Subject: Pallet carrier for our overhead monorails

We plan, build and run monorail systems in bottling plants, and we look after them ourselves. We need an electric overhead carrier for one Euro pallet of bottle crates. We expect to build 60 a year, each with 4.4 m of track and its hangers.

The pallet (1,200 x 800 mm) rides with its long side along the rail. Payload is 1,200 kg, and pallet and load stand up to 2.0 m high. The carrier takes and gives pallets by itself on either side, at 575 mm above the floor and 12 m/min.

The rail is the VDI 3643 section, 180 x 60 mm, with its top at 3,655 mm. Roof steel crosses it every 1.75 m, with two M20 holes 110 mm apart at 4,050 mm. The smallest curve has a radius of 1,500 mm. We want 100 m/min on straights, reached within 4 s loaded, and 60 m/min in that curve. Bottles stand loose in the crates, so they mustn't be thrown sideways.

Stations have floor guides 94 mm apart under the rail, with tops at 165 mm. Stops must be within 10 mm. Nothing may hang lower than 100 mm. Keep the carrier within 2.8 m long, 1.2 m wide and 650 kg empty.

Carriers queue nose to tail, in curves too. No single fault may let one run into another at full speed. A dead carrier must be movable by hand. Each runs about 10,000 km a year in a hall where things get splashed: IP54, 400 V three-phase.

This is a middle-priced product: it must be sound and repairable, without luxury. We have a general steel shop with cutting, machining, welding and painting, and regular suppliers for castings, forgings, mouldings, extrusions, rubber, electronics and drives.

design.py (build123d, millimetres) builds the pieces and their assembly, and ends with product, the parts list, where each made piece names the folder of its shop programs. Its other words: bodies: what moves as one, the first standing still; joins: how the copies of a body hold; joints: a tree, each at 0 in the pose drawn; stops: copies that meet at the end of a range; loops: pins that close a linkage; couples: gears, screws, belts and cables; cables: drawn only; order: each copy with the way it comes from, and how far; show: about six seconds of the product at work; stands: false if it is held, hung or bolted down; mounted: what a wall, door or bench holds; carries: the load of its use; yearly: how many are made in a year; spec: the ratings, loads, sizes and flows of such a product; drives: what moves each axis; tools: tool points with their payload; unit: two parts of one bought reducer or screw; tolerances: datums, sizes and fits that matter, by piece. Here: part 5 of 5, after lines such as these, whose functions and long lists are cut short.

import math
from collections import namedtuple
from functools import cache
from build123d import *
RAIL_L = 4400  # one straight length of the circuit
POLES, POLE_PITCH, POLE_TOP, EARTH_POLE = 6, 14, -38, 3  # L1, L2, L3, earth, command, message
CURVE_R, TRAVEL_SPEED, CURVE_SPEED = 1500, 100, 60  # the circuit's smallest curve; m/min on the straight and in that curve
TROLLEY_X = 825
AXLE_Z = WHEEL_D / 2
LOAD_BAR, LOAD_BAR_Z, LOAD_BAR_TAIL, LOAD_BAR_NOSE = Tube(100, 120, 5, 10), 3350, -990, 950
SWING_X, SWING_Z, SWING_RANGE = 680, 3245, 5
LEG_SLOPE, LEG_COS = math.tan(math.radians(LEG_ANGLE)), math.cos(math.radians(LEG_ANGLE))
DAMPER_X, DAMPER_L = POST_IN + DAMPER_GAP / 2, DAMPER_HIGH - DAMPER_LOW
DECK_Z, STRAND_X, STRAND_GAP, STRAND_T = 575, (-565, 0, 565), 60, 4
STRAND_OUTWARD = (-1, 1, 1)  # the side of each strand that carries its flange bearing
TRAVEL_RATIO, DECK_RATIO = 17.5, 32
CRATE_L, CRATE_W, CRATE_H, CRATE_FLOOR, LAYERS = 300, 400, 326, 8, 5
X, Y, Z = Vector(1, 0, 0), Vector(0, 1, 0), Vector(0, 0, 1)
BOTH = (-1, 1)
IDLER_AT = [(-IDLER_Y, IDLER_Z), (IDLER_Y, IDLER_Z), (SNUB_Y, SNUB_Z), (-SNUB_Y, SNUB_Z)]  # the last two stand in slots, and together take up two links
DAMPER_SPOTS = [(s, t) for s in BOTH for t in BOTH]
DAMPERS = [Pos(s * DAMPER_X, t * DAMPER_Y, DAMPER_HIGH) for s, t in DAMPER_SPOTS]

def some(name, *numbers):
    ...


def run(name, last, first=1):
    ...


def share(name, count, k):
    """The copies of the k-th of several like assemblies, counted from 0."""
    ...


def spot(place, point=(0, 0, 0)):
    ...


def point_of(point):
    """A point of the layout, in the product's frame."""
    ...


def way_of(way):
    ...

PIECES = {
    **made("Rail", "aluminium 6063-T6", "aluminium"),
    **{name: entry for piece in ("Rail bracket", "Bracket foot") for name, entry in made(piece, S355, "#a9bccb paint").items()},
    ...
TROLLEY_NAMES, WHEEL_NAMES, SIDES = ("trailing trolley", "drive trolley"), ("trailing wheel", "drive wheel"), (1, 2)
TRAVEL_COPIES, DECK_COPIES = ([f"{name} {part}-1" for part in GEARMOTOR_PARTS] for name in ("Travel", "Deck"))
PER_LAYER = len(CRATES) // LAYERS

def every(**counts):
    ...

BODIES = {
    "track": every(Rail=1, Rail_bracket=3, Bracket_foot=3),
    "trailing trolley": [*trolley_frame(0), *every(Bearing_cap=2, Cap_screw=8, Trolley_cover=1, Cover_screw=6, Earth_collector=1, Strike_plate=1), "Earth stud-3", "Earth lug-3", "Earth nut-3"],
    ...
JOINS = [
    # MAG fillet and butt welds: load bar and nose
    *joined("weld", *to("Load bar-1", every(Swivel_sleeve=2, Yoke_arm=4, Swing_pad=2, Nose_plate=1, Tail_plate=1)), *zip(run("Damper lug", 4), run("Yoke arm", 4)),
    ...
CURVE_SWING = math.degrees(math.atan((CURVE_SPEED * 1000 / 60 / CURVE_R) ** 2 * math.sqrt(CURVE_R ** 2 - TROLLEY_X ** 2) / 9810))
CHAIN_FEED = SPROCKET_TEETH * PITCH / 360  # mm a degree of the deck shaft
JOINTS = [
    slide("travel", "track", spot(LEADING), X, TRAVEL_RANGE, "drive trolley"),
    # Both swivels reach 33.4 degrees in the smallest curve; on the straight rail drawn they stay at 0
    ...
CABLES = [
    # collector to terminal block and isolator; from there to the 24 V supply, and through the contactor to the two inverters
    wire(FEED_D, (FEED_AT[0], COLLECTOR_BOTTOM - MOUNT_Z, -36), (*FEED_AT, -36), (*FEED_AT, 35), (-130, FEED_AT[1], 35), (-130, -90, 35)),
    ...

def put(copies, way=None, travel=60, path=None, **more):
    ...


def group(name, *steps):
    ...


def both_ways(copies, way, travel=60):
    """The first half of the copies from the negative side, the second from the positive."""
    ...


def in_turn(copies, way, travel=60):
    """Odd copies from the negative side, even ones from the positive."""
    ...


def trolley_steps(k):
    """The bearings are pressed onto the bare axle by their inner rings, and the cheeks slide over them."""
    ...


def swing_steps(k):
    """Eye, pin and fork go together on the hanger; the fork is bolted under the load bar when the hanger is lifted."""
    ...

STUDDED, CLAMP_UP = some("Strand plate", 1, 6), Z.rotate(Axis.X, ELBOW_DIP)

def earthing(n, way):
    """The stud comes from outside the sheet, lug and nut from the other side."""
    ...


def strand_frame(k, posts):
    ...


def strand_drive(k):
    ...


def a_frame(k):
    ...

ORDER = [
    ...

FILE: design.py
    *[group(f"sealed screw {n}", put(f"Controller screw-{n}"), put(f"Controller seal-{n}", Y, 15)) for n in range(1, 5)],
    group("nose weldment", put("Nose arm-1"), put("Nose flange-1", -X, 80), put("Nose cap-1", X)),
    group("nose", put("@nose weldment"), put("Bumper-1", X), put("Arm grommet-1", -Y), put("Sensor bracket-1", -Z), put(run("Sensor bracket screw", 2), -Z),
          put("Distance sensor-1", -Y), put(run("Distance sensor screw", 2), Y)),
    group("cover", put("Trolley cover-1"), *earthing(3, -Y), put("Earth collector-1", Y), put(some("Cover screw", 5, 6), -Y)),
    *trolley_steps(0), *trolley_steps(1),
    group("target", put("Target plate-1"), put(run("Target stud", 4), -X), put("Target reflector-1", -X)),
    # The sleeves' seats are finished in the bare bar, before its yokes are welded on.
    group("sleeved bar", put("Load bar-1"), put(run("Swivel sleeve", 2), Z, 170), put(run("Swing pad", 2), -Z)),
    group("load bar weldment", put("@sleeved bar"), *in_turn(run("Yoke arm", 4), Y), *both_ways(run("Damper lug", 4), X), put("Tail plate-1", -X), put("Nose plate-1", X)),
    group("carriage", put("@load bar weldment"), put(run("Upper bush", 2), Z), put(run("Lower bush", 2), -Z, 130), put(run("Grease nipple", 2), -Y, 30),
          put("@target", -X), put(run("Target nut", 4), X, 20), put("Conduit clip-1", Z), put("Clip screw-1", Z), put("@trolley 1", Z, 250), put("@trolley 2", Z, 250),
          *[put([f"Thrust housing washer-{n}", f"Thrust shaft washer-{n}"], -Z, 80) for n in SIDES], put(run("Swivel collar", 2), -Z), put(run("Swivel nut", 2), -Z),
          put(run("Lock bolt", 2), -Y), put(run("Lock nut", 2), Y, 20)),
    *[group(plate, put(plate), put(share("Shelf stud", 4, k), X * -BOTH[k])) for k, plate in enumerate(STUDDED)],
    strand_frame(0, run("Foot post", 2)), strand_frame(1, run("Middle post", 2)), strand_frame(2, run("Foot post", 4, 3)),
    group("deck frame", put("@strand 1"), put(run("Cross tube", 2), X), put("@strand 3", X), put("@strand 2", Z, 300), put(run("Foot plate", 4), -Z)),
    *[group(f"foot {n}", put(f"Levelling foot-{n}"), put(f"Foot nut-{n}", Z)) for n in range(1, 5)],
    group("deck", put("@deck frame"), *[put(f"@foot {n}", -Z) for n in range(1, 5)], put(run("Wear strip", 3), Z), put(run("Strip screw", 15), Z),
          *[put([f"Idler sleeve-{k + 1}", f"Idler-{k + 1}"], Z, 80, [(0, -IDLER_AT[k % 4][0], 0), (0, 0, -220)] if k % 4 > 1 else None) for k in range(12)],
          put(run("Idler bolt", 12), -X, 100), put(run("Idler nut", 12), X, 30), *both_ways(run("Jack nut", 12), Y, 80), *both_ways(run("Jack screw", 12), Y, 85), put(run("Sprocket", 3), -Z, 130),
          *[put([f"Flange housing-{k + 1}", f"Flange insert-{k + 1}"], X * s) for k, s in enumerate(STRAND_OUTWARD)], put("Deck shaft-1", -X, 1400),
          *[step for k in range(3) for step in strand_drive(k)], put("Deck key-1", -Z), put(run("Chain", 3), in_place="threaded"), put(run("Chain guard", 3), -Z, 160), *in_turn(run("Guard screw", 6), Y, 30)),
    a_frame(0), a_frame(1),
    group("hanger weldment", put("@end frame 1"), put("Torque lug-1", X), put(run("Base long tube", 2), X), put("@end frame 2", X), put("Top beam-1", Z), put("Knee-1", X - Z), put("Knee-2", -X - Z),
          *in_turn(run("Beam cap", 2), X), put(share("Swing pad", 2, 1), Z), put(run("Foot pad", 4), Z)),
    group("deck drive", put(DECK_COPIES), put("Torque arm-1", X), put(run("Torque arm screw", 4), X), put("Torque bush-1", X)),
    group("hanger", put("@hanger weldment"), *swing_steps(0), *swing_steps(1),
          *[put([f"Station stud-{n}", f"Station roller-{n}"], -Z) for n in SIDES], put(["Inlet socket-1", "Inlet plug-1"], Z), put(run("Inlet screw", 2), Z),
          *[put(f"Leg grommet-{n}", path=[Vector(0, -15 * s, -15 * LEG_SLOPE), (0, 0, -250)]) for n, s in zip(SIDES, BOTH)],
          put("@deck", path=[(0, 0, 20), (140, 0, 0), (0, -1100, 0)]), *[put(share("Foot screw", 2, k), path=[(0, 0, 20), (0, BOTH[k % 2] * 200, 0)]) for k in range(4)],
          put("@deck drive", -X, 200), put(["Torque screw-1", "Retaining screw-1"], -X), *[put(f"Sensor shelf-{n}", path=[X * 18 * s, Z * 100]) for n, s in zip(SIDES, BOTH)],
          *both_ways(run("Shelf nut", 8), X, 30),
          put(every(Long_rod=10, Short_rod=2, Sensor_hub=1), Z), put(run("Sensor hood", 12), Z), *both_ways(run("Rod screw", 24), Z), put(run("Hub screw", 2), Z),
          put(run("Photocell", 6), X), put(run("Reflector", 6), -X), *both_ways(run("Hood screw", 24), X, 20)),
    *[group(f"bracket {n}", put(f"Rail bracket-{n}"), put(f"Bracket foot-{n}", -Y)) for n in (1, 2, 3)],
    put("Rail-1"), *[put(f"@bracket {n}", Y) for n in (1, 2, 3)], put(run("Rail screw", 12), Y), put(every(Comb_hanger=6, Comb_anchor=1), -Y), put(run("Hanger screw", 14), -Y),
    put(["Conductor comb-1", *run("Conductor bar", POLES)], X, RAIL_L), put(run("Comb screw", 2), -Y), put("Code strip-1", -Y),
    put("@carriage", X, 3400), put("@hanger", -Z, 120),
    *[put(run(name, 8)[k::2], path=[Z * rise, Y * 100 * s]) for name, rise in (("Fork bolt", 60), ("Fork nut", -21)) for k, s in enumerate(BOTH)],
    *[put([f"Damper rod-{k + 1}", f"Damper cylinder-{k + 1}", f"Damper buffer-{k + 1}"], Y * t, 80) for k, (_, t) in enumerate(DAMPER_SPOTS)],
    *[step for level in (0, 1) for step in (*both_ways(share("Damper bolt", 4, level), X, 70), *both_ways(share("Damper nut", 4, level), -X, 30))],
    group("load", put("Pallet-1"), *[put([*share("Crate", PER_LAYER, k), *share("Bottles", PER_LAYER, k)], Z) for k in range(LAYERS)]),
    put("@load", -Y, 1100),
]

TRAVEL_TORQUE, DECK_TORQUE = 10.1 * TRAVEL_RATIO * 0.94, 5.1 * DECK_RATIO * 0.9  # Nm: rated motor torque, ratio, efficiency
PAYLOAD = 1200

product = {
    "name": "Overhead monorail pallet carrier",
    "yearly": 60,
    "pieces": PIECES,
    "bodies": BODIES,
    "joins": JOINS,
    "tolerances": {"together": [["Side plate", seat] for seat in ("Cheek", "Drive cheek", "Lower bracket")]},
    "joints": JOINTS,
    "stops": [{"joint": "swing", "at": s * SWING_RANGE, "between": ["Swing eye-1", "Swing pad-1"]} for s in BOTH],
    "loops": [*[{"between": [f"damper cylinder {k + 1}", "hanger"], "at": point_of(spot(place, (0, 0, -DAMPER_L))), "axis": way_of(X)} for k, place in enumerate(DAMPERS)],
              {"between": ["load bar", "trailing trolley"], "at": point_of((-TROLLEY_X, 0, LOAD_BAR_Z)), "axis": way_of(Z)}],
    "couples": [
        {"follows": "travel", "drive": "drive wheel", "between": ["Rail-1", "Wheel tyre-2"], "friction": True},
        {"follows": "trailing wheel", "drive": "trailing travel", "between": ["Wheel tyre-1", "Rail-1"], "friction": True},
        {"follows": "travel rotor", "drive": "drive wheel", "ratio": TRAVEL_RATIO, "between": ["Travel rotor-1", "Travel bevel wheel-1"], "unit": True},
        {"follows": "deck rotor", "drive": "deck shaft", "ratio": DECK_RATIO, "between": ["Deck rotor-1", "Deck bevel wheel-1"], "unit": True},
        *[{"follows": f"idler {k + 1}", "drive": "deck shaft", "between": [f"Idler-{k + 1}", f"Sprocket-{k // 4 + 1}"], "belt": f"Chain-{k // 4 + 1}", "crossed": k % 4 > 1} for k in range(12)],
    ],
    "drives": [
        {"joint": "drive wheel", "by": ["Travel stator-1", "Travel rotor-1"], "rated": round(TRAVEL_TORQUE), "peak": round(TRAVEL_TORQUE * 1.7), "speed": round(math.degrees(TRAVEL_SPEED * 1000 / 60 / AXLE_Z)), "brake": True},
        {"joint": "deck shaft", "by": ["Deck stator-1", "Deck rotor-1"], "rated": round(DECK_TORQUE), "peak": round(DECK_TORQUE * 1.7), "speed": round(200 / CHAIN_FEED), "brake": True},
    ],
    "tools": [{"on": "Chain-2", "at": point_of((0, 0, DECK_Z)), "payload_kg": PAYLOAD}],
    "carries": [{"on": run("Chain", 3), "newtons": round(PAYLOAD * 9.81)}],

    # 400 V three-phase and earth, 12 A: conductor bars 1 to 4, collector, terminal block, isolator, fused contactor, both inverters. The hall's fence gates and stop buttons cut these bars;
    # they and the bars' feed, where the rail is earthed too, lie outside the length drawn
    # 24 V, 5 A, with 0 V earthed: isolator, power supply, control board; from there all sensors and the stop chain. 5 V, 0.5 A: the board's own converter.
    # Stop chain: two channels, each through one contact of the bumper and one of the distance sensor, hold the safety relay. Its outputs, two force-guided contacts each, feed both brakes
    # (0.8 A each) and the inverters' two safe-torque-off inputs. It stays out until both channels have closed again and the processor, at the operator's command, pulses its restart input.
    # The contactor stays in at a trip; its auxiliary contact feeds those outputs, so it is a second way to stop. The processor reads the bumper, both channels, the auxiliary contact,
    # the brakes' feed and their switches, and drops the contactor if they disagree; the watchdog drops contactor and relay. The clutch lever frees the wheel to push a carrier off its bumper.
    # Travel motor, in delta for 87 Hz, 6.1 A (10.4 A peak), and its thermistor: travel inverter, upper power plug, 4 x 1.5 and 2 x 0.5 mm2. Its brake: board, signal plug.
    # Both brakes close without power. The travel brake holds 780 N at the tread, which the empty carrier's wheel grips; from full speed it stops the loaded one in 2.9 m.
    # Deck motor, 1.9 A (3.2 A peak): deck inverter, angled plug, conduit, inlet plug, post and leg; its brake's cores run with it from the board.
    # The conduit and its two connectors use 9 of their 12 poles, and earth: U, V, W, the brake's two, 24 V, 0 V and the bus's screened pair.
    # Rail bus: bars 5 and 6, terminal block, isolated bus coupler, and a short RS-485 link of its own to the board. The bars are terminated once, at the hall's master.
    # By the read head's position the carrier slows to CURVE_SPEED before each curve, and the master lets one carrier at a time into it, as the distance sensor sees only along a straight.
    # On a straight, two independent means keep carriers apart; in a curve only the master does. By the read heads' positions the master allows more than 18 m/min only with 4 m free ahead, and a carrier that loses code or rail bus stops.
    # The distance sensor opens the stop chain at the brake's stopping distance for the closing speed that it measures: 3.3 m at 100 m/min. If either fails on a straight, the other stops or slows the carrier as long as its drive can brake,
    # so the bumper meets 18 m/min at most: 77 J loaded, of its 350.
    # Earth: studs on case and lid; each motor by its cable's core; the hanger by the inlet's metal housing, on bare steel; the trailing trolley by its own collector and stud.
    # Heat: level running takes 0.6 kW. The inverters lose 35 W on average and 110 W for seconds, into a sink of 0.5 K/W; the other 15 W leave by the walls, and braking heat stays outside.
    "cables": CABLES,
    "order": ORDER,
    "show": [
        {"move": {"drive wheel": -450}, "seconds": 1.2},
        {"move": {"swing": 4}, "seconds": 0.5},
        {"move": {"swing": 0}, "seconds": 0.5},
        {"move": {"deck shaft": 500, "transfer": -500 * CHAIN_FEED}, "seconds": 1.2},
        {"move": {"deck shaft": 0, "transfer": 0}, "seconds": 1.2},
        {"move": {"drive wheel": 450, "swing": -CURVE_SWING}, "seconds": 1.8},
        {"move": {"swing": 0}, "seconds": 0.5},
    ],
    "stands": False,
    "mounted": run("Rail bracket", 3),
    # Mass, an estimate: 500 kg for the empty carrier and 90 kg for the length of track drawn with it.
    "spec": {"grams": 590000, "volts": 400, "watts": 3300, "ip": 54},
}
